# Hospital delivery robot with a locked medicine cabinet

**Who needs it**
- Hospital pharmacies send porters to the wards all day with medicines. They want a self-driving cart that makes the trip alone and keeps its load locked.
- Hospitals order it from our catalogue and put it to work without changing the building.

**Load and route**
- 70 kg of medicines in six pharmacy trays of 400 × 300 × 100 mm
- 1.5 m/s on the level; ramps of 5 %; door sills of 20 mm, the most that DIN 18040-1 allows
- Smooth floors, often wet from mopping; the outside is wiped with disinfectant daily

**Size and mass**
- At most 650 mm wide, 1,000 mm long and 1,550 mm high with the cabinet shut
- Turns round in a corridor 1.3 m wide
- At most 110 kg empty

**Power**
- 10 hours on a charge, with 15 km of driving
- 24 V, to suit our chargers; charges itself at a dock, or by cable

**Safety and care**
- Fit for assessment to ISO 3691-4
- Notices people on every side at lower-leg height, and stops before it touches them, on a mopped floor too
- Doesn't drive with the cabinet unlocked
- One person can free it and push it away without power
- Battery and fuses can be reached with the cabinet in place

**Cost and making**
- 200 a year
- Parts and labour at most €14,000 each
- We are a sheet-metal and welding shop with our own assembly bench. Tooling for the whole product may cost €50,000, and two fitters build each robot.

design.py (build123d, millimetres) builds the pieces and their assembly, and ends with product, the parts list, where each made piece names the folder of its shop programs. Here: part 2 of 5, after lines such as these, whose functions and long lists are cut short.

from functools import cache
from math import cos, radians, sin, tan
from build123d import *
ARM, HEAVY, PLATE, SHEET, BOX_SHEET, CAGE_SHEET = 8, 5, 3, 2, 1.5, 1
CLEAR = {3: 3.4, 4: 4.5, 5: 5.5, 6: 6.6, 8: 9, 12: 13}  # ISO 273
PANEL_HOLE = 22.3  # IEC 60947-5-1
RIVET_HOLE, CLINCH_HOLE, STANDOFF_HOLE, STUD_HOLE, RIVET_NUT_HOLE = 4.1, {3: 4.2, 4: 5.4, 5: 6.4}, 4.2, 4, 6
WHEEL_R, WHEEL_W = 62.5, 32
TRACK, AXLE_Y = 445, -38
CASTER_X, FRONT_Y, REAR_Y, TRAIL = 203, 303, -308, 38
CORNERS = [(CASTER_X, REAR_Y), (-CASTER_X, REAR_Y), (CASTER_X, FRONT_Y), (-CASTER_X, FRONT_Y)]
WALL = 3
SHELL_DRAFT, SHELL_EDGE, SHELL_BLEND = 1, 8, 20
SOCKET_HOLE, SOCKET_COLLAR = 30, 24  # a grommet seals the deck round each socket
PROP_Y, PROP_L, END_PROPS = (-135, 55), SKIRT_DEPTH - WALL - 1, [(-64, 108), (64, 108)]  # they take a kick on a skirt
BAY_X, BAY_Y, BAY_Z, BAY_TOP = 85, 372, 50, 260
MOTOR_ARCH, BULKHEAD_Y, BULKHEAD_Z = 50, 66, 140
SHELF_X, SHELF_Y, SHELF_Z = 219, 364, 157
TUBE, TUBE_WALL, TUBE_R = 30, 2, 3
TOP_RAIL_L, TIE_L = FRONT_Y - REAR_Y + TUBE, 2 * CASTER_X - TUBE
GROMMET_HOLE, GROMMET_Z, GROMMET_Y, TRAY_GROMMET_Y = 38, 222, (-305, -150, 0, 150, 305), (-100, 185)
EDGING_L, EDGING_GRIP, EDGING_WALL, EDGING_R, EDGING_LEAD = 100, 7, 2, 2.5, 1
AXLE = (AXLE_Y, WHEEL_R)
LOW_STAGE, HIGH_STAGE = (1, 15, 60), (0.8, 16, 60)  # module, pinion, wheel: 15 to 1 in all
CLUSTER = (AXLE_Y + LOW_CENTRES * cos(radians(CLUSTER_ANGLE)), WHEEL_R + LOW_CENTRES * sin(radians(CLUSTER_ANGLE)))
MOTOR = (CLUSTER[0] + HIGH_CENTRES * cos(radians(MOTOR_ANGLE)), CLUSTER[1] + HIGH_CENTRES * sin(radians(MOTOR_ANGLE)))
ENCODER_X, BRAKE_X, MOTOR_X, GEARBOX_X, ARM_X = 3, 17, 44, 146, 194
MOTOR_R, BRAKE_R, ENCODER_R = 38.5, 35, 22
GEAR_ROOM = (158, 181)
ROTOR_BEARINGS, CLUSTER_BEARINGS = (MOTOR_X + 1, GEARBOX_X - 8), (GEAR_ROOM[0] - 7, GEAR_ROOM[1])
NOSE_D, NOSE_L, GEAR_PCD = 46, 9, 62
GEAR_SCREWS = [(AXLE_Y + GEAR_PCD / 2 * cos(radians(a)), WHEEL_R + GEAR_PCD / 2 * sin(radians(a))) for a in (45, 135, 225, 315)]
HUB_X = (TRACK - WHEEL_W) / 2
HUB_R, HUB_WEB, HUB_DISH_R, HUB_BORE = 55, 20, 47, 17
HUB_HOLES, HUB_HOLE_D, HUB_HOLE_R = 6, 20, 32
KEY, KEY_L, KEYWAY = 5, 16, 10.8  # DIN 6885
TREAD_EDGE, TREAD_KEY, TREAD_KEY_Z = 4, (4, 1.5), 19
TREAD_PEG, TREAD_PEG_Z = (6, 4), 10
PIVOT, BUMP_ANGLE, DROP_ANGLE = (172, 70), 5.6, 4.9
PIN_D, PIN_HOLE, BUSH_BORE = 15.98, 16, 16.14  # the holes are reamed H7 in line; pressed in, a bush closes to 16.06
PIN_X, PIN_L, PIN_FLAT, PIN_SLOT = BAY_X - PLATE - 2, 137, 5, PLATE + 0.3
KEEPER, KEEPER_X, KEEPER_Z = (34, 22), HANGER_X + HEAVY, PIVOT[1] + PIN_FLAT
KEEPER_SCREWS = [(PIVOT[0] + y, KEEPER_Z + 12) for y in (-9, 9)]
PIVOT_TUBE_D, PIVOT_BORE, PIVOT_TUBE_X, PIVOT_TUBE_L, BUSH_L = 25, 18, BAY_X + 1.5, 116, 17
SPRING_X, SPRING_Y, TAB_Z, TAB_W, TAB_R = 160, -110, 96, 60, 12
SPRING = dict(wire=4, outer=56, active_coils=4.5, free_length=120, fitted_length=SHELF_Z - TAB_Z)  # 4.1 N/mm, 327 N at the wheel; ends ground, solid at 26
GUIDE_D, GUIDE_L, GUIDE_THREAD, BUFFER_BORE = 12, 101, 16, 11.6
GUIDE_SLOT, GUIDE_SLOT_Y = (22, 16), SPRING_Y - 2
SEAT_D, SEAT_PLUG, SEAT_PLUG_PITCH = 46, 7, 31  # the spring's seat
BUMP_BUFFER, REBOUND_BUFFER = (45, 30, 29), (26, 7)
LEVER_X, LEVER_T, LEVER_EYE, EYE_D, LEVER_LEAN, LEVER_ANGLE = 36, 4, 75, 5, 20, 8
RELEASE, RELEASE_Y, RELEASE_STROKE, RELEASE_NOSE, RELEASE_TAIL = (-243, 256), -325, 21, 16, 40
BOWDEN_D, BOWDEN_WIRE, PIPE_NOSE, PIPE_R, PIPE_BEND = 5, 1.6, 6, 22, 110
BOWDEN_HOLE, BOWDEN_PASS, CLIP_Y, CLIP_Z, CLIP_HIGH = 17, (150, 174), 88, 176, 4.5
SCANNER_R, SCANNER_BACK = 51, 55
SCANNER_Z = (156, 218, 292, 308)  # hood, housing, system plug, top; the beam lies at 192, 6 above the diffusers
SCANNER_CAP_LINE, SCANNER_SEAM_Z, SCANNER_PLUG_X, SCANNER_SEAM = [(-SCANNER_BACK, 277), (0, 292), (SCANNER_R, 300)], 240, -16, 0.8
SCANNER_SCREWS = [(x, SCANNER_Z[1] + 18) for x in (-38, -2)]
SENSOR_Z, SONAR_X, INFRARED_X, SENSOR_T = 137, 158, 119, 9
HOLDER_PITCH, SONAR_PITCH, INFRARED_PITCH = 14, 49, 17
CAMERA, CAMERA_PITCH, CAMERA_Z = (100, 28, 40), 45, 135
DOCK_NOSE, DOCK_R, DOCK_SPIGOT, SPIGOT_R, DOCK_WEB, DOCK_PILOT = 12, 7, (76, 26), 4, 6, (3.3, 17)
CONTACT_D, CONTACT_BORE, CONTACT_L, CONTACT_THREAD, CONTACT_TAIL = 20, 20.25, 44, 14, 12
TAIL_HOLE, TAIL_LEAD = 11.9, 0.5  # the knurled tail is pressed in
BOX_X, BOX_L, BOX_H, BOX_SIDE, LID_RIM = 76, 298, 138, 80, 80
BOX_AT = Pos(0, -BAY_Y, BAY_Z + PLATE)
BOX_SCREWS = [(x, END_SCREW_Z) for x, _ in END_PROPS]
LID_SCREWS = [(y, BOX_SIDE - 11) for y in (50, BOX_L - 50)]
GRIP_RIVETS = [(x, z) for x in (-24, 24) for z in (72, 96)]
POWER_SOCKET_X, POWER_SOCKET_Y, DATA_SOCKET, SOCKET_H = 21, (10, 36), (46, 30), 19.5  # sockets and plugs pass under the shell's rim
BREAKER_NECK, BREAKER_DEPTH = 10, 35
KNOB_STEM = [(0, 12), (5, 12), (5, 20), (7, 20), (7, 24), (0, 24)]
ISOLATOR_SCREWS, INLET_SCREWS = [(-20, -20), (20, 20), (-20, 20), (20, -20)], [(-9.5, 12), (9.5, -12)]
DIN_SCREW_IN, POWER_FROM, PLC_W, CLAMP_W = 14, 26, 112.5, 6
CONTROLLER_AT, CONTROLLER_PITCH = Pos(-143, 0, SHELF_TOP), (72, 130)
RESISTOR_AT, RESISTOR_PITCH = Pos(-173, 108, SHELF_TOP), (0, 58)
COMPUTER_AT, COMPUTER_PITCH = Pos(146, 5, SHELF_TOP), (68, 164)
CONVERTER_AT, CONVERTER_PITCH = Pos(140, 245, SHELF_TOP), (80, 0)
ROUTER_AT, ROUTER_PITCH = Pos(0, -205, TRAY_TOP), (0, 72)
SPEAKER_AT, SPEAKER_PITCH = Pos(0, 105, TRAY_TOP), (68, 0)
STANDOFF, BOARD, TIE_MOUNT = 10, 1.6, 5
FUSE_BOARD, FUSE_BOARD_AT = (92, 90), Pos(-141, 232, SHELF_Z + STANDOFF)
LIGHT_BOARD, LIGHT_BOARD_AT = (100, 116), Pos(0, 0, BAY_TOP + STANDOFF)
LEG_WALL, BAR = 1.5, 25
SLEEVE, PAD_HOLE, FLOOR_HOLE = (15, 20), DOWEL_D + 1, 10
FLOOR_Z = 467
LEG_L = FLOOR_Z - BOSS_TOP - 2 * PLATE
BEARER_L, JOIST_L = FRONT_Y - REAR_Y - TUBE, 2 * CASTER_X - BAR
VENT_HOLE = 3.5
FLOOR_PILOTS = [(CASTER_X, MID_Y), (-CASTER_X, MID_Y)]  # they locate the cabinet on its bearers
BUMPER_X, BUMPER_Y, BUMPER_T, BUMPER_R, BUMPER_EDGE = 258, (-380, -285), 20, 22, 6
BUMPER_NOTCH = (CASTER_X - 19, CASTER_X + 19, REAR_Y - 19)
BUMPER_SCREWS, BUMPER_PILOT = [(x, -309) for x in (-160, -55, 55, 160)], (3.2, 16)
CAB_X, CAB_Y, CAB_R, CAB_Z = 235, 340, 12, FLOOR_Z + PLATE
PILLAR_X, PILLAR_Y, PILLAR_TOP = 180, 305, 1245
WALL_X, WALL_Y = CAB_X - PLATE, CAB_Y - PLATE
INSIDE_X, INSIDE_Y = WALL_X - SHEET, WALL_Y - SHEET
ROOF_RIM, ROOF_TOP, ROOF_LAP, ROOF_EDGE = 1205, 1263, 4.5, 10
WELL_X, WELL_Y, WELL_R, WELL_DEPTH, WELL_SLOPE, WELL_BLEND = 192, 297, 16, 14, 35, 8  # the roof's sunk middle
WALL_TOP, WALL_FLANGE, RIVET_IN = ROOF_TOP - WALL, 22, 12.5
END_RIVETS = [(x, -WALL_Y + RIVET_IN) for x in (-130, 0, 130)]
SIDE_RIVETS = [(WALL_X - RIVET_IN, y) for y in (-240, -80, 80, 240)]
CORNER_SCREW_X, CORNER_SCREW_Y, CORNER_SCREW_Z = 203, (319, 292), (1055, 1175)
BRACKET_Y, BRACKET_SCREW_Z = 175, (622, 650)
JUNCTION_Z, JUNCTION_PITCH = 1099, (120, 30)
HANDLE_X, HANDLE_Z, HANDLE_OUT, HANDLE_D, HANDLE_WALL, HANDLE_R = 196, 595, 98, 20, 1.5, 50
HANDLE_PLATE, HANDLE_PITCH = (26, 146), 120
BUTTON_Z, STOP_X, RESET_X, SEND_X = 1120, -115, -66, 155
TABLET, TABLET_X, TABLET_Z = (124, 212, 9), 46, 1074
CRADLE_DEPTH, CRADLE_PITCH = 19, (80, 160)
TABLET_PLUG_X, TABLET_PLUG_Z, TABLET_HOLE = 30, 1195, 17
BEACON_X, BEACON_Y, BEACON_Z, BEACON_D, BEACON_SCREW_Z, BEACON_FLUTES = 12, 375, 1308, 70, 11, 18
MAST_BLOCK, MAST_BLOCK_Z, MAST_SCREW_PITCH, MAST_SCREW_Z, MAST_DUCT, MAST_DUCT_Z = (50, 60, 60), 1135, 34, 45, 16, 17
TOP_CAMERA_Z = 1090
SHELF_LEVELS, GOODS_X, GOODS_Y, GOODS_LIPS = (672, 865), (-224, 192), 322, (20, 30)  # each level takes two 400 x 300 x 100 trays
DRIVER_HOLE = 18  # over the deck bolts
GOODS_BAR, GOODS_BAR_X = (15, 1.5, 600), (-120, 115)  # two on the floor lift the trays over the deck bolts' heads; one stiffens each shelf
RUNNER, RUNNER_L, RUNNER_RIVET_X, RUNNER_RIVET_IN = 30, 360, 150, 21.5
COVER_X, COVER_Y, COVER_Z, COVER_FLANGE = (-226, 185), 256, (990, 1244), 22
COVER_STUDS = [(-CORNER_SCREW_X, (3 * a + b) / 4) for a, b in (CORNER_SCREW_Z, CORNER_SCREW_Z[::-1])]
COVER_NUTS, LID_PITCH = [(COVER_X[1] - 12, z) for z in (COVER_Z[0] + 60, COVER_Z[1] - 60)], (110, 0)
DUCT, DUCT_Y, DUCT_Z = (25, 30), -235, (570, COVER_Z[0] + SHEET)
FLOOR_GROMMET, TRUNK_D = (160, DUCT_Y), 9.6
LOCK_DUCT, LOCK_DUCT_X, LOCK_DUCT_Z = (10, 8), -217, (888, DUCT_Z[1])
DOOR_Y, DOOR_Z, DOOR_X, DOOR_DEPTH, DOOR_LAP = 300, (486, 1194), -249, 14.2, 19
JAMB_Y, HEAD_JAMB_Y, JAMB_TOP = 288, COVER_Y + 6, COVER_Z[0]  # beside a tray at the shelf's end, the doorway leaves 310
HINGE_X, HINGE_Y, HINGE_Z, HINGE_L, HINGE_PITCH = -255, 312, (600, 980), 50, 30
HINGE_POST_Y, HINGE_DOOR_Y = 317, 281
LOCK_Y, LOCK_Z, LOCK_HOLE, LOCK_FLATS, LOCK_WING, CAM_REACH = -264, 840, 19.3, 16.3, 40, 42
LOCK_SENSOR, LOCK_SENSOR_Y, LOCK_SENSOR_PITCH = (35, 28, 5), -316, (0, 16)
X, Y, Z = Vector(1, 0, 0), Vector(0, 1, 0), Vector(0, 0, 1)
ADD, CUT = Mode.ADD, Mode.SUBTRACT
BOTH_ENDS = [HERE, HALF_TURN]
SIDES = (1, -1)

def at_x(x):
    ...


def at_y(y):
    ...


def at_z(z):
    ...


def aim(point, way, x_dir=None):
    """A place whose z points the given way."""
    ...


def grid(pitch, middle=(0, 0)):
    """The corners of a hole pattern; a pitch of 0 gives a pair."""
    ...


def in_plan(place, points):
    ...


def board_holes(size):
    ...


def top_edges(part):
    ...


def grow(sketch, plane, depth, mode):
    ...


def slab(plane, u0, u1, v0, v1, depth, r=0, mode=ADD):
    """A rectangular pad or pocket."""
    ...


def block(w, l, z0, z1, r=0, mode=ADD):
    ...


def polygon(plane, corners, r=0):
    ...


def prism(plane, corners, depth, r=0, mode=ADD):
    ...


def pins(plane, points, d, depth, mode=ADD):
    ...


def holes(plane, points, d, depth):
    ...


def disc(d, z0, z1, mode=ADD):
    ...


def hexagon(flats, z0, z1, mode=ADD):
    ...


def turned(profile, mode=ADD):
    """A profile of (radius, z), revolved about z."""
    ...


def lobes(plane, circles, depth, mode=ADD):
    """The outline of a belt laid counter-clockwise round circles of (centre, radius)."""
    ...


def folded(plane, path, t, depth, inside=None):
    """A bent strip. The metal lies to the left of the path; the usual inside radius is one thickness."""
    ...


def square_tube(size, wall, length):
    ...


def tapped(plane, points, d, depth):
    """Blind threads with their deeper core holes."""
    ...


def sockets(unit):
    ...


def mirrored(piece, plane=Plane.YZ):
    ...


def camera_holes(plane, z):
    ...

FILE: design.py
def make_charging_contact():
    """A straight knurl on the tail bites into the block and takes the torque of the terminal screw."""
    with BuildPart() as contact:
        disc(CONTACT_D, -CONTACT_L, 0)
        chamfer(contact.edges().sort_by(Axis.Z)[0], 1)
        disc(CONTACT_TAIL, 0, 2 * DOCK_WEB)  # the terminal is clamped on metal
        chamfer(top_edges(contact), TAIL_LEAD)
        tapped(at_z(2 * DOCK_WEB), [(0, 0)], 6, -CONTACT_THREAD)
    return contact.part


# ---------------------------------------------------------------- Battery

def make_battery_box():
    t, notch = BOX_SHEET, 2.5 * BOX_SHEET
    with BuildPart() as box:
        folded(at_y(notch), [(-BOX_X, BOX_SIDE), (-BOX_X, 0), (BOX_X, 0), (BOX_X, BOX_SIDE)], t, BOX_L - 2 * notch)
        folded(at_x(notch - BOX_X), [(0, BOX_H), (0, 0), (BOX_L, 0), (BOX_L, BOX_H)], t, 2 * (BOX_X - notch))
        holes(at_x(-BOX_X), LID_SCREWS, CLINCH_HOLE[4], 2 * BOX_X)
        holes(at_y(0), [(x, z - BOX_AT.position.Z) for x, z in BOX_SCREWS + END_PROPS], CLINCH_HOLE[4], t)
        holes(at_y(0), GRIP_RIVETS, RIVET_HOLE, t)
    return box.part


def make_battery_lid():
    x, y = DATA_SOCKET
    with BuildPart() as lid:
        folded(at_y(0), [(-BOX_X, BOX_H - LID_RIM), (-BOX_X, BOX_H), (BOX_X, BOX_H), (BOX_X, BOX_H - LID_RIM)], BOX_SHEET, BOX_L)
        holes(at_x(-BOX_X - BOX_SHEET), LID_SCREWS, CLEAR[4], 2 * (BOX_X + BOX_SHEET))
        slab(at_z(BOX_H), -POWER_SOCKET_X - 1, POWER_SOCKET_X + 1, POWER_SOCKET_Y[0] - 1, POWER_SOCKET_Y[1] + 1, BOX_SHEET, 2, CUT)
        slab(at_z(BOX_H), x - 20, x + 20, y - 11, y + 11, BOX_SHEET, 2, CUT)
    return lid.part


def make_battery_pack():
    x, y = DATA_SOCKET
    with BuildPart() as pack:
        slab(at_z(BOX_SHEET), 7 - BOX_X, BOX_X - 7, 10, BOX_L - 4, BOX_H - BOX_SHEET - 0.5, 6)
        slab(at_z(BOX_H - 1), x - 19, x + 19, y - 10, y + 10, SOCKET_H + 1, 2)
        sockets("Battery pack")
    return pack.part


def make_battery_socket():
    """It lies flat and faces forward. The battery is drawn out 140 with its leads trailing, and unplugged in the open."""
    with BuildPart() as socket:
        slab(at_z(BOX_H - 0.5), -POWER_SOCKET_X, POWER_SOCKET_X, *POWER_SOCKET_Y, SOCKET_H + 0.5, 2)
        holes(at_y(POWER_SOCKET_Y[0]), grid((16, 0), (0, BOX_H + 10)), 12, 5)  # wire entries
        sockets("Battery socket")
    return socket.part


def make_battery_pad():
    with BuildPart() as pad:
        slab(at_y(-BULKHEAD_Y - PLATE), -40, 40, 90, 120, -7.5)
    return pad.part


def make_battery_handle():
    with BuildPart() as handle:
        slab(at_y(0), -40, 40, 62, 104, -1.5, 5)
        slab(at_y(-1.5), -38, 38, 80, 88, -8)
        with BuildLine(at_y(-5.5)) as bail:
            FilletPolyline((-33, 82), (-33, 36), (33, 36), (33, 82), radius=10)
        with BuildSketch(Plane((-33, -5.5, 82))):
            Circle(3)
        sweep(path=bail.line)
        holes(at_y(0), GRIP_RIVETS, RIVET_HOLE, -1.5)
    return handle.part


# ---------------------------------------------------------------- Suspension and drive wheels

@cache
def make_right_arm():
    outer, tail, root = ARM_X + ARM, SPRING_Y - TAB_W / 2, TAB_Z - ARM - TAB_R
    with BuildPart() as arm:
        lobes(at_x(ARM_X), [(AXLE, 41), (PIVOT, 20)], ARM)
        prism(at_x(ARM_X), [(tail, BAY_Z), (AXLE_Y, WHEEL_R - 39), (AXLE_Y, root), (tail, root)], ARM)
        folded(at_y(tail), [(outer, BAY_Z), (outer, TAB_Z), (SPRING_X - TAB_W / 2, TAB_Z)], ARM, TAB_W, TAB_R)
        holes(at_x(ARM_X), [AXLE], NOSE_D + 0.4, ARM)
        holes(at_x(ARM_X), GEAR_SCREWS, CLEAR[6], ARM)
        holes(at_x(ARM_X), [PIVOT], PIVOT_TUBE_D + 0.3, ARM)
        with BuildSketch(at_z(TAB_Z)), Locations((SPRING_X, GUIDE_SLOT_Y)):
            SlotOverall(*GUIDE_SLOT, rotation=90)
        extrude(amount=-ARM, mode=CUT)
    return arm.part


def make_left_arm():
    return mirrored(make_right_arm())


def make_spring_seat():
    """It centres the spring's foot. Two plug welds, dressed flush for the buffer, hold it on the arm's tab."""
    with BuildPart() as seat:
        disc(SEAT_D, 0, PLATE)
        with BuildSketch(), Locations((0, GUIDE_SLOT_Y - SPRING_Y)):
            SlotOverall(*GUIDE_SLOT, rotation=90)
        extrude(amount=PLATE, mode=CUT)
        holes(at_z(0), grid((SEAT_PLUG_PITCH, 0)), SEAT_PLUG, PLATE)
    return seat.part


def make_pivot_tube():
    with BuildPart() as tube:
        disc(PIVOT_TUBE_D, 0, PIVOT_TUBE_L)
        disc(PIVOT_BORE, 0, PIVOT_TUBE_L, CUT)
        chamfer(tube.edges().filter_by(GeomType.CIRCLE), 0.5)
    return tube.part


def make_pivot_bush():
    with BuildPart() as bush:
        turned([(BUSH_BORE / 2, 1), (12, 1), (12, 0), (PIVOT_BORE / 2 + 0.04, 0), (PIVOT_BORE / 2 + 0.04, 1 - BUSH_L), (BUSH_BORE / 2, 1 - BUSH_L)])
    return bush.part


def make_pivot_pin():
    with BuildPart() as pin:
        disc(PIN_D, 0, PIN_L)
        chamfer(pin.edges().filter_by(GeomType.CIRCLE), 1)
        slab(at_z(KEEPER_X - PIN_X), PIN_FLAT, PIN_D, -PIN_D, PIN_D, PIN_SLOT, mode=CUT)
    return pin.part


def make_pin_keeper():
    """Its edge is pushed down onto the floor of the pin's slot, so that the pin can neither turn nor slide."""
    w, h = KEEPER
    with BuildPart() as keeper:
        slab(at_x(-PLATE / 2), PIVOT[0] - w / 2, PIVOT[0] + w / 2, KEEPER_Z, KEEPER_Z + h, PLATE, 3)
        holes(at_x(-PLATE / 2), KEEPER_SCREWS, CLEAR[5], PLATE)
    return keeper.part


def make_ring(bore, outside, length):
    """Springs, buffers, washers and seals."""
    with BuildPart() as ring:
        disc(outside, 0, length)
        disc(bore, 0, length, CUT)
    return ring.part


def make_spring():
    return make_ring(SPRING["outer"] - 2 * SPRING["wire"], SPRING["outer"], SPRING["fitted_length"])


def make_bump_buffer():
    """Its root centres the spring's head; it tapers, so that the coils pass it as the arm swings their foot forward."""
    root, tip, length = BUMP_BUFFER
    with BuildPart() as buffer:
        turned([(BUFFER_BORE / 2, 0), (BUFFER_BORE / 2, -length), (tip / 2, -length), (root / 2, 0)])
    return buffer.part


def make_end_washer():
    return make_ring(CLEAR[6], 26, PLATE)


def make_spring_guide():
    with BuildPart() as guide:
        disc(GUIDE_D, 0, GUIDE_L)
        chamfer(guide.edges().filter_by(GeomType.CIRCLE), 0.5)
        tapped(at_z(0), [(0, 0)], 6, GUIDE_THREAD)
        tapped(at_z(GUIDE_L), [(0, 0)], 6, -GUIDE_THREAD)
    return guide.part


def tread_pegs():
    """Places round the hub's rim, between its holes, that face outward."""
    ways = [X.rotate(Axis.Z, (k + 0.5) * 360 / HUB_HOLES) for k in range(HUB_HOLES)]
    return [aim(HUB_R * way + TREAD_PEG_Z * Z, way) for way in ways]


def tread_key(mode):
    """A ring keeps the tread on its hub, and pegs carry its torque: 1.6 N/mm2 of shear at 14.8 N m."""
    (w, depth), z = TREAD_KEY, TREAD_KEY_Z
    turned([(HUB_R - depth, z), (HUB_R + 1, z), (HUB_R + 1, z + w), (HUB_R - depth, z + w)], mode)
    with Locations(*tread_pegs()):
        Cylinder(TREAD_PEG[0] / 2, 2 * TREAD_PEG[1], mode=mode)


def make_wheel_hub():
    with BuildPart() as hub:
        disc(2 * HUB_R, 0, WHEEL_W)
        disc(2 * HUB_DISH_R, HUB_WEB, WHEEL_W, CUT)
        fillet(hub.edges().filter_by(GeomType.CIRCLE).group_by(Axis.Z)[1], 2)
        disc(HUB_BORE, 0, HUB_WEB, CUT)
        chamfer(hub.edges().filter_by(GeomType.CIRCLE).group_by(Axis.Z)[0].sort_by(SortBy.RADIUS)[0], 0.5)
        slab(at_z(0), 0, KEYWAY, -KEY / 2, KEY / 2, HUB_WEB, mode=CUT)
        with BuildSketch():
            with PolarLocations(HUB_HOLE_R, HUB_HOLES):
                Circle(HUB_HOLE_D / 2)
        extrude(amount=HUB_WEB, mode=CUT)
        tread_key(CUT)
    return hub.part


def make_tread():
    with BuildPart() as tread:
        disc(2 * WHEEL_R, 0, WHEEL_W)
        fillet(tread.edges().filter_by(GeomType.CIRCLE), TREAD_EDGE)
        disc(2 * HUB_R, 0, WHEEL_W, CUT)
        tread_key(ADD)
    return tread.part


# The gearmotor. Its round parts lie along z, which counts outward from the middle of the robot.

@cache
def make_right_gearbox():
    with BuildPart() as case:
        lobes(at_x(GEARBOX_X), [(AXLE, 37), (MOTOR, 40), (CLUSTER, 31)], ARM_X - GEARBOX_X)
        pins(at_x(ARM_X), [AXLE], NOSE_D, NOSE_L)
        lobes(at_x(GEAR_ROOM[0]), [(AXLE, 32), (MOTOR, 12), (CLUSTER, 26)], GEAR_ROOM[1] - GEAR_ROOM[0], CUT)
        holes(at_x(GEAR_ROOM[1]), [AXLE], 42, 12)
        holes(at_x(ARM_X), [AXLE], 30, NOSE_L)
        holes(at_x(GEAR_ROOM[0]), [AXLE], 32, -9)
        for x in CLUSTER_BEARINGS:
            holes(at_x(x), [CLUSTER], 22, 7)
        holes(at_x(GEARBOX_X), [MOTOR], 15, GEAR_ROOM[0] - GEARBOX_X)
        holes(at_x(ARM_X), GEAR_SCREWS, 6, -12)
    return case.part


def make_left_gearbox():
    return mirrored(make_right_gearbox())


def make_output_shaft():
    end = HUB_X + HUB_WEB - 0.5
    with BuildPart() as shaft:
        disc(14.98, GEAR_ROOM[0] - 8.5, GEAR_ROOM[0])
        disc(19.98, GEAR_ROOM[0], HUB_X)
        disc(LOW_STAGE[0] * LOW_STAGE[2] - 0.2, GEAR_ROOM[1] - 13, GEAR_ROOM[1] - 1)
        disc(25, GEAR_ROOM[1] - 1, GEAR_ROOM[1])
        disc(HUB_BORE - 0.02, HUB_X, end)
        chamfer(top_edges(shaft), 0.5)
        slab(at_x(HUB_BORE / 2 - 3), -KEY / 2, KEY / 2, HUB_X + 1.5, HUB_X + 1.5 + KEY_L, KEY, 2.4, CUT)
        disc(6, end - 16, end, CUT)
    return shaft.part


def make_key():
    with BuildPart() as key:
        block(KEY_L, KEY, 0, KEY, 2.4)
    return key.part


def make_gear_cluster():
    with BuildPart() as cluster:
        disc(7.98, CLUSTER_BEARINGS[0] + 0.5, CLUSTER_BEARINGS[1] + 6.5)
        disc(11, *GEAR_ROOM)
        disc(HIGH_STAGE[0] * HIGH_STAGE[2] - 0.2, GEAR_ROOM[0] + 1, GEAR_ROOM[0] + 9)
        disc(LOW_STAGE[0] * LOW_STAGE[1] - 0.2, GEAR_ROOM[0] + 9, GEAR_ROOM[1] - 1)
    return cluster.part


def make_motor_stator():
    with BuildPart() as stator:
        disc(2 * MOTOR_R, MOTOR_X, GEARBOX_X)
        disc(70, MOTOR_X + 8, GEARBOX_X - 8, CUT)
        disc(70, MOTOR_X + 32, GEARBOX_X - 14)  # magnets
        disc(52, MOTOR_X + 32, GEARBOX_X - 14, CUT)
        block(72, 8, MOTOR_X + 17, MOTOR_X + 27)  # brushes
        disc(24.2, MOTOR_X + 17, MOTOR_X + 27, CUT)
        disc(16, MOTOR_X, GEARBOX_X, CUT)
        for z in ROTOR_BEARINGS:
            disc(22, z, z + 7, CUT)
    return stator.part


def make_motor_rotor():
    with BuildPart() as rotor:
        disc(7.98, ENCODER_X + 4, GEAR_ROOM[0] + 1)
        disc(11, ROTOR_BEARINGS[0] + 7, ROTOR_BEARINGS[1])
        disc(24, MOTOR_X + 14, MOTOR_X + 30)  # commutator
        disc(50, MOTOR_X + 34, GEARBOX_X - 16)  # armature
        disc(HIGH_STAGE[0] * HIGH_STAGE[1] - 0.2, GEAR_ROOM[0] + 1, GEAR_ROOM[0] + 9)
    return rotor.part


def make_brake():
    with BuildPart() as brake:
        disc(2 * BRAKE_R, BRAKE_X, MOTOR_X)
        pins(at_y(-BRAKE_R - 6), [(0, LEVER_X)], 5, 2 * BRAKE_R + 12)  # the lever's pivots
        pins(at_y(-BRAKE_R - 1.9), [(0, LEVER_X)], 7, 2 * BRAKE_R + 3.8)
        disc(54, MOTOR_X - 4.4, MOTOR_X, CUT)
        disc(12, BRAKE_X, MOTOR_X, CUT)
    return brake.part


def make_brake_lever():
    """Tilted away from the motor, it lifts the brake against its springs."""
    inside, outside, low = BRAKE_R + 2, BRAKE_R + 5, LEVER_X - 5
    with BuildPart() as lever:
        disc(2 * outside, low, low + 10)
        slab(at_z(LEVER_X - LEVER_T / 2), 0, LEVER_EYE + 7, -7, 7, LEVER_T, 5)
        disc(2 * inside, low, low + 10, CUT)
        slab(at_z(low), -outside, 0, -outside, outside, 10, mode=CUT)
        for side in SIDES:
            slab(at_z(low), -6, 0, side * inside, side * outside, 10)
        holes(at_y(-outside), [(0, LEVER_X)], 5.1, 2 * outside)
        holes(at_z(low), [(LEVER_EYE, 0)], EYE_D + 0.2, 10)
    return lever.part


def make_encoder():
    with BuildPart() as encoder:
        disc(2 * ENCODER_R, ENCODER_X, BRAKE_X)
        disc(2 * ENCODER_R - 5, ENCODER_X + 2, BRAKE_X, CUT)
        slab(at_z(ENCODER_X + 8), 10, ENCODER_R - 2, -5, 5, 5)  # read head
    return encoder.part


def make_bearing(bore, outside, width):
    third = (outside - bore) / 3
    with BuildPart() as bearing:
        disc(outside, 0, width)
        for z in (0, width - 0.4):
            disc(outside - third, z, z + 0.4, CUT)
        disc(bore + third, 0, width)
        disc(bore, 0, width, CUT)
    return bearing.part


# ---------------------------------------------------------------- Brake release
# One Bowden cable draws both levers together: its sheath bears on the left one, and its wire pulls the right one.

def make_release_body():
    """Its tail holds a switch that opens as the knob is pulled."""
    with BuildPart() as body:
        disc(12, -8, RELEASE_NOSE)
        hexagon(17, PLATE, PLATE + 5)
        disc(10.5, -RELEASE_TAIL, -8)
        disc(6.1, -5, RELEASE_NOSE, CUT)
        disc(8.2, -RELEASE_STROKE - 10, -5, CUT)
    return body.part


def make_release_knob():
    """Pulled out, it is locked by a twist"""
    with BuildPart() as knob:
        turned([(0, RELEASE_NOSE), (5, RELEASE_NOSE), (5, RELEASE_NOSE + 8), (14, RELEASE_NOSE + 10), (14, RELEASE_NOSE + 16), (0, RELEASE_NOSE + 16)])
        fillet(top_edges(knob), 3)
        disc(6, -RELEASE_STROKE - 5, RELEASE_NOSE)
        disc(8, -RELEASE_STROKE - 9, -RELEASE_STROKE - 5)
    return knob.part


def pipe_bend():
    with BuildLine(Plane.XZ) as bend:
        JernArc((0, PIPE_NOSE), (0, 1), PIPE_R, -PIPE_BEND)
    return bend.line.edge()


def cable_seat(nose):
    """A shoulder with a nose that sits in a lever's eye."""
    disc(EYE_D, -nose, 0)
    hexagon(8, 0, PIPE_NOSE)
    disc(BOWDEN_WIRE + 0.4, -nose, PIPE_NOSE, CUT)


def make_guide_pipe():
    with BuildPart() as pipe:
        cable_seat(2 * LEVER_T)
        with BuildSketch(at_z(PIPE_NOSE)) as section:
            Circle(3)
            Circle(BOWDEN_WIRE / 2 + 0.2, mode=CUT)
        sweep(section.sketch, pipe_bend())
    return pipe.part


def make_cable_nipple():
    with BuildPart() as nipple:
        cable_seat(LEVER_T)
    return nipple.part


def make_cable_clip():
    with BuildPart() as clip:
        block(14, 14, 0, 1.5, 2)
        pins(at_x(-4), [(0, CLIP_HIGH)], BOWDEN_D + 2.6, 8)
        holes(at_x(-4), [(0, CLIP_HIGH)], BOWDEN_D + 0.2, 8)
        block(8, BOWDEN_D - 1, CLIP_HIGH, 2 * CLIP_HIGH, mode=CUT)
    return clip.part


# ---------------------------------------------------------------- Casters

def make_caster_stem():
    with BuildPart() as stem:
        disc(42, SHELF_Z - 23, SHELF_Z - 14)  # ball race
        disc(24, SHELF_Z - 14, SHELF_Z - 11)
        hexagon(24, SHELF_Z - 11, SHELF_Z)
        disc(12, SHELF_Z, SHELF_Z + 18)
        chamfer(top_edges(stem), 1)
    return stem.part


def make_caster_fork():
    head, leg = SHELF_Z - 11.5, WHEEL_W / 2 + 1
    with BuildPart() as fork:
        disc(54, head - 16, head)
        fillet(top_edges(fork), 3)
        for side in SIDES:
            lobes(at_x(side * leg), [((-TRAIL, WHEEL_R), 19), ((-6, head - 28), 26)], side * 5)
            pins(at_x(side * leg), [(-TRAIL, WHEEL_R)], 92, side * 1.5)  # thread guard
            pins(at_x(side * leg), [(-TRAIL, WHEEL_R)], 18, side * 7)
        pins(at_x(-leg), [(-TRAIL, WHEEL_R)], 12, 2 * leg)
        disc(42.1, SHELF_Z - 23, SHELF_Z - 13.9, CUT)
        disc(24.2, SHELF_Z - 14, head, CUT)
    return fork.part


def make_caster_wheel():
    half = [(6.03, WHEEL_W / 2 + 0.9), (14, WHEEL_W / 2 + 0.9), (16, 4), (45, 4), (47, WHEEL_W / 2), (52, WHEEL_W / 2)]
    with BuildPart() as wheel:
        turned(half + [(r, -z) for r, z in reversed(half)])
    return wheel.part


def make_caster_tyre():
    with BuildPart() as tyre:
        disc(2 * WHEEL_R, -WHEEL_W / 2, WHEEL_W / 2)
        fillet(tyre.edges().filter_by(GeomType.CIRCLE), 9)
        disc(104, -WHEEL_W / 2, WHEEL_W / 2, CUT)
    return tyre.part


# ---------------------------------------------------------------- Sensors

def scanner_section(z0, z1, inset=0):
    back, r = SCANNER_BACK - inset, SCANNER_R - inset
    prism(at_z(z0), [(-back, -r), (r, -r), (r, r), (-back, r)], z1 - z0, [4, r - 0.5, r - 0.5, 4])


def over_cap_line(mode):
    """The cap meets the housing along a curve that rises toward the front."""
    back, _, front = SCANNER_CAP_LINE
    with BuildSketch(at_y(-SCANNER_R - 1)) as outline:
        with BuildLine():
            ThreePointArc(*SCANNER_CAP_LINE)
            Polyline(front, (front[0] + 1, SCANNER_Z[3] + 1), (back[0] - 1, SCANNER_Z[3] + 1), back)
        make_face()
    grow(outline.sketch, Plane.XZ, 2 * SCANNER_R + 2, mode)


def make_scanner():
    with BuildPart() as scanner:
        scanner_section(SCANNER_Z[1], SCANNER_SEAM_Z)
        scanner_section(SCANNER_SEAM_Z, SCANNER_SEAM_Z + SCANNER_SEAM, SCANNER_SEAM)
        scanner_section(SCANNER_SEAM_Z + SCANNER_SEAM, SCANNER_Z[3])
        over_cap_line(CUT)
        slab(at_x(SCANNER_R - 2), -12, 12, SCANNER_SEAM_Z + 3, SCANNER_Z[2] - 20, 2, 3, CUT)  # display
        pins(at_x(SCANNER_R - 2), grid((0, 12), (-6, SCANNER_SEAM_Z + 16)), 6, 0.5)  # its lamps
        slab(at_x(SCANNER_R - 2), -7, 7, SCANNER_Z[1] + 2, SCANNER_SEAM_Z - 5, 3, 3)  # flap over the service socket
        for side in SIDES:
            holes(at_y(side * SCANNER_R), SCANNER_SCREWS, 5, -side * 9)
    return scanner.part


def make_scanner_hood():
    low, high = SCANNER_Z[:2]
    with BuildPart() as hood:
        turned([(0, low), (48, low), (48, low + 3), (43, low + 5), (43, low + 8), (47, low + 9), (47, low + 24), (45, low + 26), (34, high - 6), (30, high - 5), (30, high), (0, high)])
    return hood.part


def make_scanner_cap():
    with BuildPart() as cap:
        scanner_section(SCANNER_Z[1], SCANNER_Z[3])
        fillet(top_edges(cap), 3)
        over_cap_line(Mode.INTERSECT)
        with BuildPart(mode=CUT):  # the system plug's seam
            slab(at_x(SCANNER_PLUG_X), -SCANNER_R, SCANNER_R, SCANNER_Z[1], SCANNER_Z[3], SCANNER_SEAM)
            slab(at_x(SCANNER_PLUG_X), SCANNER_SEAM - SCANNER_R, SCANNER_R - SCANNER_SEAM, SCANNER_Z[1], SCANNER_Z[3] - SCANNER_SEAM, SCANNER_SEAM, 3, CUT)
    return cap.part


def make_ultrasonic_sensor():
    with BuildPart() as sensor:
        block(57, 22, 0, SENSOR_T, 4)
        pins(at_z(SENSOR_T), grid((25, 0)), 16, 10)
        holes(at_z(17), grid((25, 0)), 13, 2)
        holes(at_z(0), grid((SONAR_PITCH, 0)), CLEAR[3], SENSOR_T)
    return sensor.part


def make_infrared_sensor():
    with BuildPart() as sensor:
        block(14, 26, 0, SENSOR_T, 1)
        holes(at_y(-13), [(-3, 5), (3, 5)], 4.6, 1)
        holes(at_z(0), grid((0, INFRARED_PITCH)), CLEAR[3], SENSOR_T)
    return sensor.part


def make_depth_camera():
    w, h, depth = CAMERA
    with BuildPart() as camera:
        block(w, h, 0, depth, 12)
        fillet(top_edges(camera), 2)
        holes(at_z(depth), [(x, 0) for x in (-33, -12, 17, 34)], 10, -1)
        holes(at_z(0), grid((CAMERA_PITCH, 0)), 3, 7)
        sockets("Depth camera")
    return camera.part


# ---------------------------------------------------------------- Switchgear and electronics

def make_din_rail(length, pitch):
    half = [(13.5, 0), (13.5, 6.5), (17.5, 6.5), (17.5, 7.5), (12.5, 7.5), (12.5, 1)]  # EN 60715
    with BuildPart() as rail:
        prism(at_y(0), half + [(-x, z) for x, z in reversed(half)], length)
        holes(at_z(0), [(0, DIN_SCREW_IN), (0, DIN_SCREW_IN + pitch)], CLEAR[4], 1)
    return rail.part


def rail_clip(width):
    for side in SIDES:
        prism(at_y(-width / 2), [(side * x, z) for x, z in [(17.5, 0), (17.5, -1), (17, -1), (17.5, -3), (19, -3), (19, 0)]], width)


def make_end_clamp():
    with BuildPart() as clamp:
        block(45, CLAMP_W, 0, 28, 1)
        rail_clip(CLAMP_W)
    return clamp.part


def make_breaker():
    with BuildPart() as breaker:
        block(14, 29, -BREAKER_DEPTH, -PLATE, 2)
        disc(BREAKER_NECK, -PLATE, 8)
        disc(6.5, 8, 14)  # reset button
    return breaker.part


def make_distribution_block():
    with BuildPart() as body:
        block(80, 56, 0, 48, 2)
        block(30, 56, 36, 48, mode=CUT)
        rail_clip(56)
    return body.part


def make_contactor():
    with BuildPart() as contactor:
        block(80, 45, 0, 80, 2)
        for side in SIDES:
            slab(at_z(72), side * 15, side * 17, -23, 23, 8, mode=CUT)
        rail_clip(45)
    return contactor.part


def make_precharge_resistor():
    with BuildPart() as terminal:
        block(56, 12, 0, 36, 1)
        block(10, 10, 36, 42, 1)
        rail_clip(12)
    return terminal.part


def make_safety_plc():
    with BuildPart() as plc:
        block(96, PLC_W, 0, 95, 2)
        for seam in (-1.5, -0.5, 0.5, 1.5):
            slab(at_z(60), -48, 48, 22.5 * seam - 0.5, 22.5 * seam + 0.5, 35, mode=CUT)
        rail_clip(PLC_W)
        sockets("Safety PLC")
    return plc.part


def make_motor_controller():
    with BuildPart() as controller:
        block(96, 142, 0, 4, 4)
        block(92, 116, 4, 26, 4)
        slab(at_z(26), -32, 32, -53, -39, 4)
        block(14, 46, 26, 30)
        slab(at_z(26), -33, -15, 33, 47, 4)
        holes(at_z(0), grid(CONTROLLER_PITCH), CLEAR[4], 4)
        sockets("Motor controller")
    return controller.part


def make_braking_resistor():
    with BuildPart() as resistor:
        block(20, 68, 0, 4, 3)
        block(20, 48, 4, 16)
        with BuildSketch(at_z(13)):
            with GridLocations(12, 0, 2, 1):
                Rectangle(2, 48)
        extrude(amount=3, mode=CUT)
        holes(at_z(0), grid(RESISTOR_PITCH), CLEAR[4], 4)
    return resistor.part


def make_computer():
    with BuildPart() as computer:
        block(90, 176, 0, 4, 4)
        block(104, 150, 0, 45, 3)
        with BuildSketch(at_z(38)):
            with GridLocations(8, 0, 12, 1):
                Rectangle(5, 150)
        extrude(amount=7, mode=CUT)
        holes(at_z(0), grid(COMPUTER_PITCH), CLEAR[4], 4)
        sockets("Computer")
    return computer.part


def make_converter():
    with BuildPart() as converter:
        block(92, 40, 0, 4, 4)
        block(66, 60, 0, 32, 3)
        holes(at_z(0), grid(CONVERTER_PITCH), CLEAR[4], 4)
        sockets("Converter")
    return converter.part


def make_access_point():
    with BuildPart() as router:
        block(30, 82, 0, 2, 4)
        block(80, 60, 0, 36, 4)
        fillet(top_edges(router), 3)
        pins(at_z(36), grid((56, 0), (0, -18)), 8, 40)  # aerials
        holes(at_z(0), grid(ROUTER_PITCH), CLEAR[3], 2)
        sockets("Access point")
    return router.part


def make_loudspeaker():
    with BuildPart() as speaker:
        block(78, 16, 0, 2, 5)
        turned([(0, 0), (28, 0), (28, 24), (24, 24), (8, 16), (0, 19)])
        holes(at_z(0), grid(SPEAKER_PITCH), CLEAR[3], 2)
    return speaker.part


def bare_board(size):
    with BuildPart() as board:
        block(*size, 0, BOARD)
        holes(at_z(0), board_holes(size), 3.2, BOARD)
    return board.part


def make_fuse_board():
    return bare_board(FUSE_BOARD)


def loom_nets(n):
    """The pins of the light board's rear (1) or front (2) plug: two strips, two range sensors, two floor sensors."""
    return [net for supply, signal in (("12V_LED", "LED"), ("+5V", "SONAR"), ("+5V", "FLOOR")) for k in (2 * n - 1, 2 * n) for net in (supply, "0V", f"{signal}{k}")]


def make_light_board():
    return bare_board(LIGHT_BOARD)


def make_isolator():
    with BuildPart() as isolator:
        block(50, 50, 0, 4, 5)
        disc(40, -30, 0)
        disc(26, 4, 12)
        turned(KNOB_STEM)
        pins(at_z(-30), grid((0, 22)), 12, -3)
        pins(at_z(-33), grid((0, 22)), 6, -9)  # studs
        holes(at_z(0), ISOLATOR_SCREWS, CLEAR[4], 4)
    return isolator.part


def make_isolator_knob():
    with BuildPart() as knob:
        disc(44, 12, 38)
        fillet(top_edges(knob), 4)
        with BuildSketch(at_z(22)):
            with PolarLocations(25, 6):
                Circle(7)
        extrude(amount=16, mode=CUT)
        disc(26, 36.5, 38, CUT)
        pins(at_z(36.5), grid((0, 14)), 5.5, 1.3)  # the face plate's screws
        holes(at_z(36.5), grid((0, 14)), 2, 1.3)
        turned(KNOB_STEM, CUT)
    return knob.part


def make_rocker_switch():
    with BuildPart() as switch:
        block(12.7, 19, -11, 0)
        block(4.8, 7.8, -17, -11)
        block(15, 21, 0, 2)
        prism(at_x(-5), [(-8.3, 2), (8.3, 2), (8.3, 5), (-8.3, 3)], 10)
        for side in SIDES:
            prism(at_x(-3), [(side * 9.5, -PLATE), (side * 10.1, -PLATE), (side * 9.5, -8)], 6)
    return switch.part


def make_charging_inlet():
    with BuildPart() as inlet:
        block(26, 31, 0, 2, 3)
        disc(23.6, -22, 0)
        disc(16, -14, 2, CUT)
        holes(at_z(0), INLET_SCREWS, CLEAR[3], 2)
    return inlet.part


def deck_socket_body():
    r = SOCKET_COLLAR / 2
    turned([(0, -16), (11, -16), (11, 0), (14, 0), (14, 4), (r, 4), (r, 12), (r - 1.5, 14), (0, 14)])


def make_deck_socket():
    with BuildPart() as socket:
        deck_socket_body()
        turned([(4.1, 5), (7.6, 5), (7.6, 14), (4.1, 14)], CUT)
    return socket.part


def make_deck_coupler():
    with BuildPart() as coupler:
        deck_socket_body()
        sockets("Deck coupler")
    return coupler.part


def make_grommet(hole, sheet, lip=3, bore=None):
    r = hole / 2
    inner = r - lip if bore is None else bore / 2
    with BuildPart() as grommet:
        turned([(inner, -1.5), (r + lip, -1.5), (r + lip, 0), (r, 0), (r, sheet), (r + lip, sheet), (r + lip, sheet + 1.5), (inner, sheet + 1.5)])
    return grommet.part


def make_tray_edging():
    """It keeps the battery's leads off the tray's cut edge"""
    with BuildPart() as edging:
        slab(at_x(-EDGING_L / 2), -EDGING_WALL, EDGING_GRIP, -EDGING_WALL, SHEET + EDGING_WALL, EDGING_L)
        fillet(edging.edges().filter_by(Axis.X).group_by(Axis.Y)[0], EDGING_R)
        slab(at_x(-EDGING_L / 2), 0, EDGING_GRIP, 0, SHEET, EDGING_L, mode=CUT)
        chamfer(edging.edges().filter_by(Axis.X).group_by(Axis.Y)[-1].sort_by(Axis.Z)[1:-1], EDGING_LEAD)
    return edging.part

def make_tie_mount():
    with BuildPart() as mount:
        block(19, 19, 0, 1.5, 2)
        block(9, 9, 1.5, TIE_MOUNT)
        block(5, 9, 1.5, 3.5, mode=CUT)
    return mount.part


# ---------------------------------------------------------------- Subframe and bumpers

def make_leg():
    with BuildPart() as leg:
        square_tube(TUBE, LEG_WALL, LEG_L)
    return leg.part


def make_leg_sleeve():
    """It takes the deck bolt's preload."""
    return make_ring(*SLEEVE, LEG_L)


def make_leg_pad(hole=PAD_HOLE):
    """Its hole is drilled in the welded subframe, from the same jig as the load bosses."""
    with BuildPart() as pad:
        block(TUBE, TUBE, 0, PLATE, TUBE_R)
        disc(hole, 0, PLATE, CUT)
    return pad.part


def subframe_bar(length):
    with BuildPart() as bar:
        square_tube(BAR, LEG_WALL, length)
        holes(at_x(BAR / 2), [(0, 0)], VENT_HOLE, -LEG_WALL)
    return bar.part


def make_cross_bar():
    return subframe_bar(TIE_L)


def make_bearer():
    with BuildPart() as bar:
        add(subframe_bar(BEARER_L))
        holes(at_x(-BAR / 2), [(0, 0)], CLEAR[4], LEG_WALL)  # the floor's pilot
    return bar.part


def make_joist():
    return subframe_bar(JOIST_L)


def bumper_outline():
    (back, front), (inner, outer, root) = BUMPER_Y, BUMPER_NOTCH
    half = [(BUMPER_X, back), (BUMPER_X, front), (outer, front), (outer, root), (inner, root), (inner, front)]
    radii = [BUMPER_R, 12, 8, 8, 8, 8]
    return polygon(Plane.XY, half + [(-x, y) for x, y in reversed(half)], radii + radii[::-1])


def make_bumper():
    with BuildPart() as bumper:
        extrude(bumper_outline(), amount=BUMPER_T, dir=-Z)
        fillet(bumper.edges().filter_by(Plane.XY), BUMPER_EDGE)
        holes(at_z(0), BUMPER_SCREWS, BUMPER_PILOT[0], -BUMPER_PILOT[1])
        holes(at_z(0), END_RIVETS, 14, -5)  # room for the rivets' tails
    return bumper.part


# ---------------------------------------------------------------- Cabinet

def make_cabinet_floor():
    with BuildPart() as floor:
        block(2 * CAB_X, 2 * CAB_Y, FLOOR_Z, CAB_Z, CAB_R)
        holes(at_z(FLOOR_Z), CORNERS, FLOOR_HOLE, PLATE)
        holes(at_z(FLOOR_Z), FLOOR_PILOTS, STUD_HOLE, PLATE)
        holes(at_z(FLOOR_Z), [FLOOR_GROMMET], GROMMET_HOLE, PLATE)
        for end in BOTH_ENDS:
            holes(at_z(FLOOR_Z), in_plan(end, END_RIVETS + SIDE_RIVETS), RIVET_HOLE, PLATE)
            holes(at_z(FLOOR_Z), in_plan(end, BUMPER_SCREWS), CLEAR[4], PLATE)
    return floor.part


def pillar_section(sx, sy):
    corners = [(PILLAR_X, CAB_Y), (CAB_X, CAB_Y), (CAB_X, PILLAR_Y), (WALL_X, PILLAR_Y), (WALL_X, WALL_Y), (PILLAR_X, WALL_Y)]
    return polygon(at_z(CAB_Z), [(sx * x, sy * y) for x, y in corners], [1.5, CAB_R, 1.5, 0.5, CAB_R - PLATE, 0.5])


def hinge_holes(y):
    return [point for z in HINGE_Z for point in grid((0, HINGE_PITCH), (y, z))]


def make_pillar(sx, sy):
    """The corner extrusion on the right (sx 1) or left, at the front (sy 1) or rear."""
    with BuildPart() as pillar:
        extrude(pillar_section(sx, sy), amount=PILLAR_TOP - CAB_Z, dir=Z)
        holes(at_y(sy * WALL_Y), [(sx * CORNER_SCREW_X, z) for z in CORNER_SCREW_Z], CLEAR[5], sy * PLATE)
        holes(at_x(sx * WALL_X), [(sy * CORNER_SCREW_Y[0], z) for z in CORNER_SCREW_Z], CLEAR[5], sx * PLATE)
        if sy < 0:
            holes(at_y(-CAB_Y), grid((0, HANDLE_PITCH), (sx * HANDLE_X, HANDLE_Z)), CLEAR[6], PLATE)
        elif sx < 0:
            holes(at_x(-CAB_X), hinge_holes(HINGE_POST_Y), CLEAR[5], PLATE)
    return pillar.part


def wall_section(face):
    """A wall with its two inward flanges; face is its outside."""
    side = 1 if face > 0 else -1
    lip = face - side * WALL_FLANGE
    return [(lip, CAB_Z), (face, CAB_Z), (face, WALL_TOP), (lip, WALL_TOP)][::side]


def end_wall(sy):
    half, flange = CAB_X - CAB_R, PILLAR_X - 5
    slab(at_y(sy * INSIDE_Y), -half, half, CAB_Z + 2 * SHEET, WALL_TOP - 2 * SHEET, sy * SHEET)
    folded(at_x(-flange), wall_section(sy * WALL_Y), SHEET, 2 * flange)
    holes(at_y(sy * INSIDE_Y), [(side * CORNER_SCREW_X, z) for side in SIDES for z in CORNER_SCREW_Z], CLEAR[5], sy * SHEET)
    holes(at_z(CAB_Z), [(x, -sy * y) for x, y in END_RIVETS], RIVET_HOLE, SHEET)


def corner_screw_rows(sx):
    """On the left, the door's gasket lies where the second row would."""
    return CORNER_SCREW_Y if sx > 0 else CORNER_SCREW_Y[:1]


def long_wall(sx):
    half, flange = CAB_Y - CAB_R, PILLAR_Y - 15
    slab(at_x(sx * INSIDE_X), -half, half, CAB_Z + 2 * SHEET, WALL_TOP - 2 * SHEET, sx * SHEET)
    folded(at_y(-flange), wall_section(sx * WALL_X), SHEET, 2 * flange)
    holes(at_x(sx * INSIDE_X), [(side * y, z) for side in SIDES for y in corner_screw_rows(sx) for z in CORNER_SCREW_Z], CLEAR[5], sx * SHEET)
    holes(at_z(CAB_Z), [(sx * x, y) for x, y in SIDE_RIVETS], RIVET_HOLE, SHEET)


def make_rear_wall():
    face = at_y(-WALL_Y)
    with BuildPart() as wall:
        end_wall(-1)
        holes(face, [(x, BUTTON_Z) for x in (STOP_X, RESET_X, SEND_X)], PANEL_HOLE, SHEET)
        slab(face, STOP_X - 1.7, STOP_X + 1.7, BUTTON_Z, BUTTON_Z + 13, SHEET, mode=CUT)  # key notch, IEC 60947-5-1
        holes(face, grid(CRADLE_PITCH, (TABLET_X, TABLET_Z)), CLEAR[4], SHEET)
        holes(face, [(TABLET_PLUG_X, TABLET_PLUG_Z)], TABLET_HOLE, SHEET)
        holes(face, grid((2 * HANDLE_X, HANDLE_PITCH), (0, HANDLE_Z)), CLEAR[6], SHEET)
    return wall.part


def make_front_wall():
    face = at_y(INSIDE_Y)
    with BuildPart() as wall:
        end_wall(1)
        camera_holes(face, TOP_CAMERA_Z)
        holes(face, grid((MAST_SCREW_PITCH, 0), (BEACON_X, MAST_BLOCK_Z + MAST_SCREW_Z)), CLEAR[5], SHEET)
        holes(face, [(BEACON_X, MAST_BLOCK_Z + MAST_DUCT_Z)], MAST_DUCT + 4, SHEET)
    return wall.part


def make_side_wall():
    with BuildPart() as wall:
        long_wall(1)
        holes(at_x(INSIDE_X), grid(JUNCTION_PITCH, (0, JUNCTION_Z)) + [(side * BRACKET_Y, z) for side in SIDES for z in BRACKET_SCREW_Z], CLEAR[5], SHEET)
    return wall.part


def make_door_frame():
    """The doorway narrows at its head, where the wall closes the ends of the wiring covers."""
    half = [(JAMB_Y, DOOR_Z[0] + DOOR_LAP), (JAMB_Y, JAMB_TOP), (HEAD_JAMB_Y, JAMB_TOP), (HEAD_JAMB_Y, DOOR_Z[1] - DOOR_LAP)]
    with BuildPart() as wall:
        long_wall(-1)
        prism(at_x(-WALL_X), half + [(-y, z) for y, z in reversed(half)], SHEET, 10, CUT)
        holes(at_x(-WALL_X), hinge_holes(HINGE_POST_Y), CLEAR[5], SHEET)
        holes(at_x(-WALL_X), grid(LOCK_SENSOR_PITCH, (LOCK_SENSOR_Y, LOCK_Z)), STUD_HOLE, SHEET)
    return wall.part


def make_corner_bracket():
    pitch = CORNER_SCREW_Z[1] - CORNER_SCREW_Z[0]
    with BuildPart() as bracket:
        folded(at_z(-pitch / 2 - 12), [(INSIDE_X, CORNER_SCREW_Y[1] - 12), (INSIDE_X, INSIDE_Y), (CORNER_SCREW_X - 14, INSIDE_Y)], PLATE, pitch + 24)
        holes(at_y(INSIDE_Y), grid((0, pitch), (CORNER_SCREW_X, 0)), CLINCH_HOLE[5], -PLATE)
        holes(at_y(INSIDE_Y), grid((0, pitch / 2), (CORNER_SCREW_X, 0)), STUD_HOLE, -PLATE)
        holes(at_x(INSIDE_X), [(y, side * pitch / 2) for y in CORNER_SCREW_Y for side in SIDES], CLINCH_HOLE[5], -PLATE)
    return bracket.part


def end_cover():
    """With the side cover and the ledge, the end covers shut the wiring off from the goods."""
    (left, right), (low, high) = COVER_X, COVER_Z
    folded(at_x(left), [(1 - INSIDE_Y, low), (-COVER_Y, low), (-COVER_Y, high)], CAGE_SHEET, right - left)
    holes(at_y(-COVER_Y), COVER_STUDS, CLEAR[4], -CAGE_SHEET)
    holes(at_y(-COVER_Y), COVER_NUTS, CLINCH_HOLE[4], -CAGE_SHEET)


def make_control_cover():
    with BuildPart() as cover:
        end_cover()
        slab(at_z(COVER_Z[0]), -INSIDE_X, LOCK_DUCT_X + LOCK_DUCT[0] / 2 + 1, -INSIDE_Y, LOCK_DUCT[1] + 1 - INSIDE_Y, CAGE_SHEET, mode=CUT)
    return cover.part


def make_camera_cover():
    with BuildPart() as cover:
        end_cover()
        mirror(about=Plane.XZ, mode=Mode.REPLACE)
    return cover.part


def make_side_cover():
    back, tip, low = COVER_X[1] + CAGE_SHEET, COVER_X[1] - COVER_FLANGE, COVER_Z[0]
    with BuildPart() as cover:
        folded(at_z(low), [(tip, -COVER_Y), (back, -COVER_Y), (back, COVER_Y), (tip, COVER_Y)], CAGE_SHEET, COVER_Z[1] - low)
        holes(at_y(-COVER_Y), COVER_NUTS, CLEAR[5], 2 * COVER_Y)
        holes(at_x(back), grid(LID_PITCH, (0, JUNCTION_Z)), CLEAR[5], -CAGE_SHEET)
    return cover.part


def make_cover_ledge():
    edge, low, half = COVER_X[1] + CAGE_SHEET + 0.5, COVER_Z[0], INSIDE_Y - 2
    rear, front = (DUCT_Y - side * (DUCT[1] / 2 + 1) for side in SIDES)
    with BuildPart() as ledge:
        folded(at_y(front), [(edge, low), (INSIDE_X, low), (INSIDE_X, low + 16)], SHEET, half - front)
        slab(at_z(low), edge, INSIDE_X - 0.5, -half, front, SHEET)
        slab(at_z(low), INSIDE_X - DUCT[0] - 1, INSIDE_X, rear, front, SHEET, mode=CUT)
        holes(at_z(low), CORNERS[::2], DRIVER_HOLE, SHEET)
    return ledge.part


@cache
def roof_form(inset):
    lap, top = ROOF_LAP - inset, ROOF_TOP - ROOF_RIM - inset
    flare = WELL_DEPTH * tan(radians(WELL_SLOPE)) + inset * tan(radians(45 - WELL_SLOPE / 2))
    with BuildPart() as form:
        with BuildSketch():
            RectangleRounded(2 * (CAB_X + lap), 2 * (CAB_Y + lap), CAB_R + lap)
        extrude(amount=top, taper=SHELL_DRAFT)
        fillet(top_edges(form), ROOF_EDGE - inset)
        with BuildSketch(at_z(top).rotated((180, 0, 0))):
            RectangleRounded(2 * (WELL_X + flare), 2 * (WELL_Y + flare), WELL_R + flare)
        extrude(amount=WELL_DEPTH, taper=WELL_SLOPE, mode=CUT)
        _, well, rim = form.faces().filter_by(Plane.XY).sort_by(Axis.Z)
        fillet(rim.inner_wires()[0].edges(), WELL_BLEND - inset)
        fillet(well.edges(), WELL_BLEND + inset)
    return form.part


def make_roof():
    with BuildPart() as roof:
        add(roof_form(0))
        add(roof_form(WALL), mode=CUT)
    return roof.part


def make_runner():
    with BuildPart() as runner:
        prism(at_z(-RUNNER_L / 2), [(0, 0), (RUNNER, 0), (RUNNER, SHEET), (SHEET, SHEET), (SHEET, RUNNER), (0, RUNNER)], RUNNER_L)
        holes(at_y(0), grid((0, 2 * RUNNER_RIVET_X), (RUNNER_RIVET_IN, 0)), RIVET_HOLE, SHEET)
    return runner.part


def goods_rivets():
    return grid((2 * RUNNER_RIVET_X, 2 * (INSIDE_Y - RUNNER_RIVET_IN)))


def make_goods_shelf():
    with BuildPart() as shelf:
        folded(at_y(-GOODS_Y), [(GOODS_X[0], GOODS_LIPS[0]), (GOODS_X[0], 0), (GOODS_X[1], 0), (GOODS_X[1], GOODS_LIPS[1])], SHEET, 2 * GOODS_Y)
        holes(at_z(0), CORNERS[1::2], DRIVER_HOLE, SHEET)
        holes(at_z(0), goods_rivets(), RIVET_HOLE, SHEET)
    return shelf.part


def make_goods_bar():
    with BuildPart() as bar:
        square_tube(*GOODS_BAR)
    return bar.part


def make_shelf_bracket():
    with BuildPart() as bracket:
        folded(at_y(-12), [(0, BRACKET_SCREW_Z[0] - 12), (0, SHELF_LEVELS[0]), (-65, SHELF_LEVELS[0])], PLATE, 24)
        holes(at_x(0), [(0, z) for z in BRACKET_SCREW_Z], CLINCH_HOLE[5], -PLATE)
    return bracket.part


def make_handle():
    with BuildPart() as handle:
        with BuildLine() as path:
            FilletPolyline((-HANDLE_X, 0), (-HANDLE_X, -HANDLE_OUT), (HANDLE_X, -HANDLE_OUT), (HANDLE_X, 0), radius=HANDLE_R)
        with BuildSketch(Plane.XZ):
            with Locations((-HANDLE_X, 0)):
                Circle(HANDLE_D / 2)
                Circle(HANDLE_D / 2 - HANDLE_WALL, mode=CUT)
        sweep(path=path.line)
    return handle.part


def make_handle_plate():
    with BuildPart() as plate:
        block(*HANDLE_PLATE, 0, HEAVY, 2)
        holes(at_z(0), [*grid((0, HANDLE_PITCH)), (0, 0)], CLEAR[6], HEAVY)  # the middle one vents the tube for welding
    return plate.part
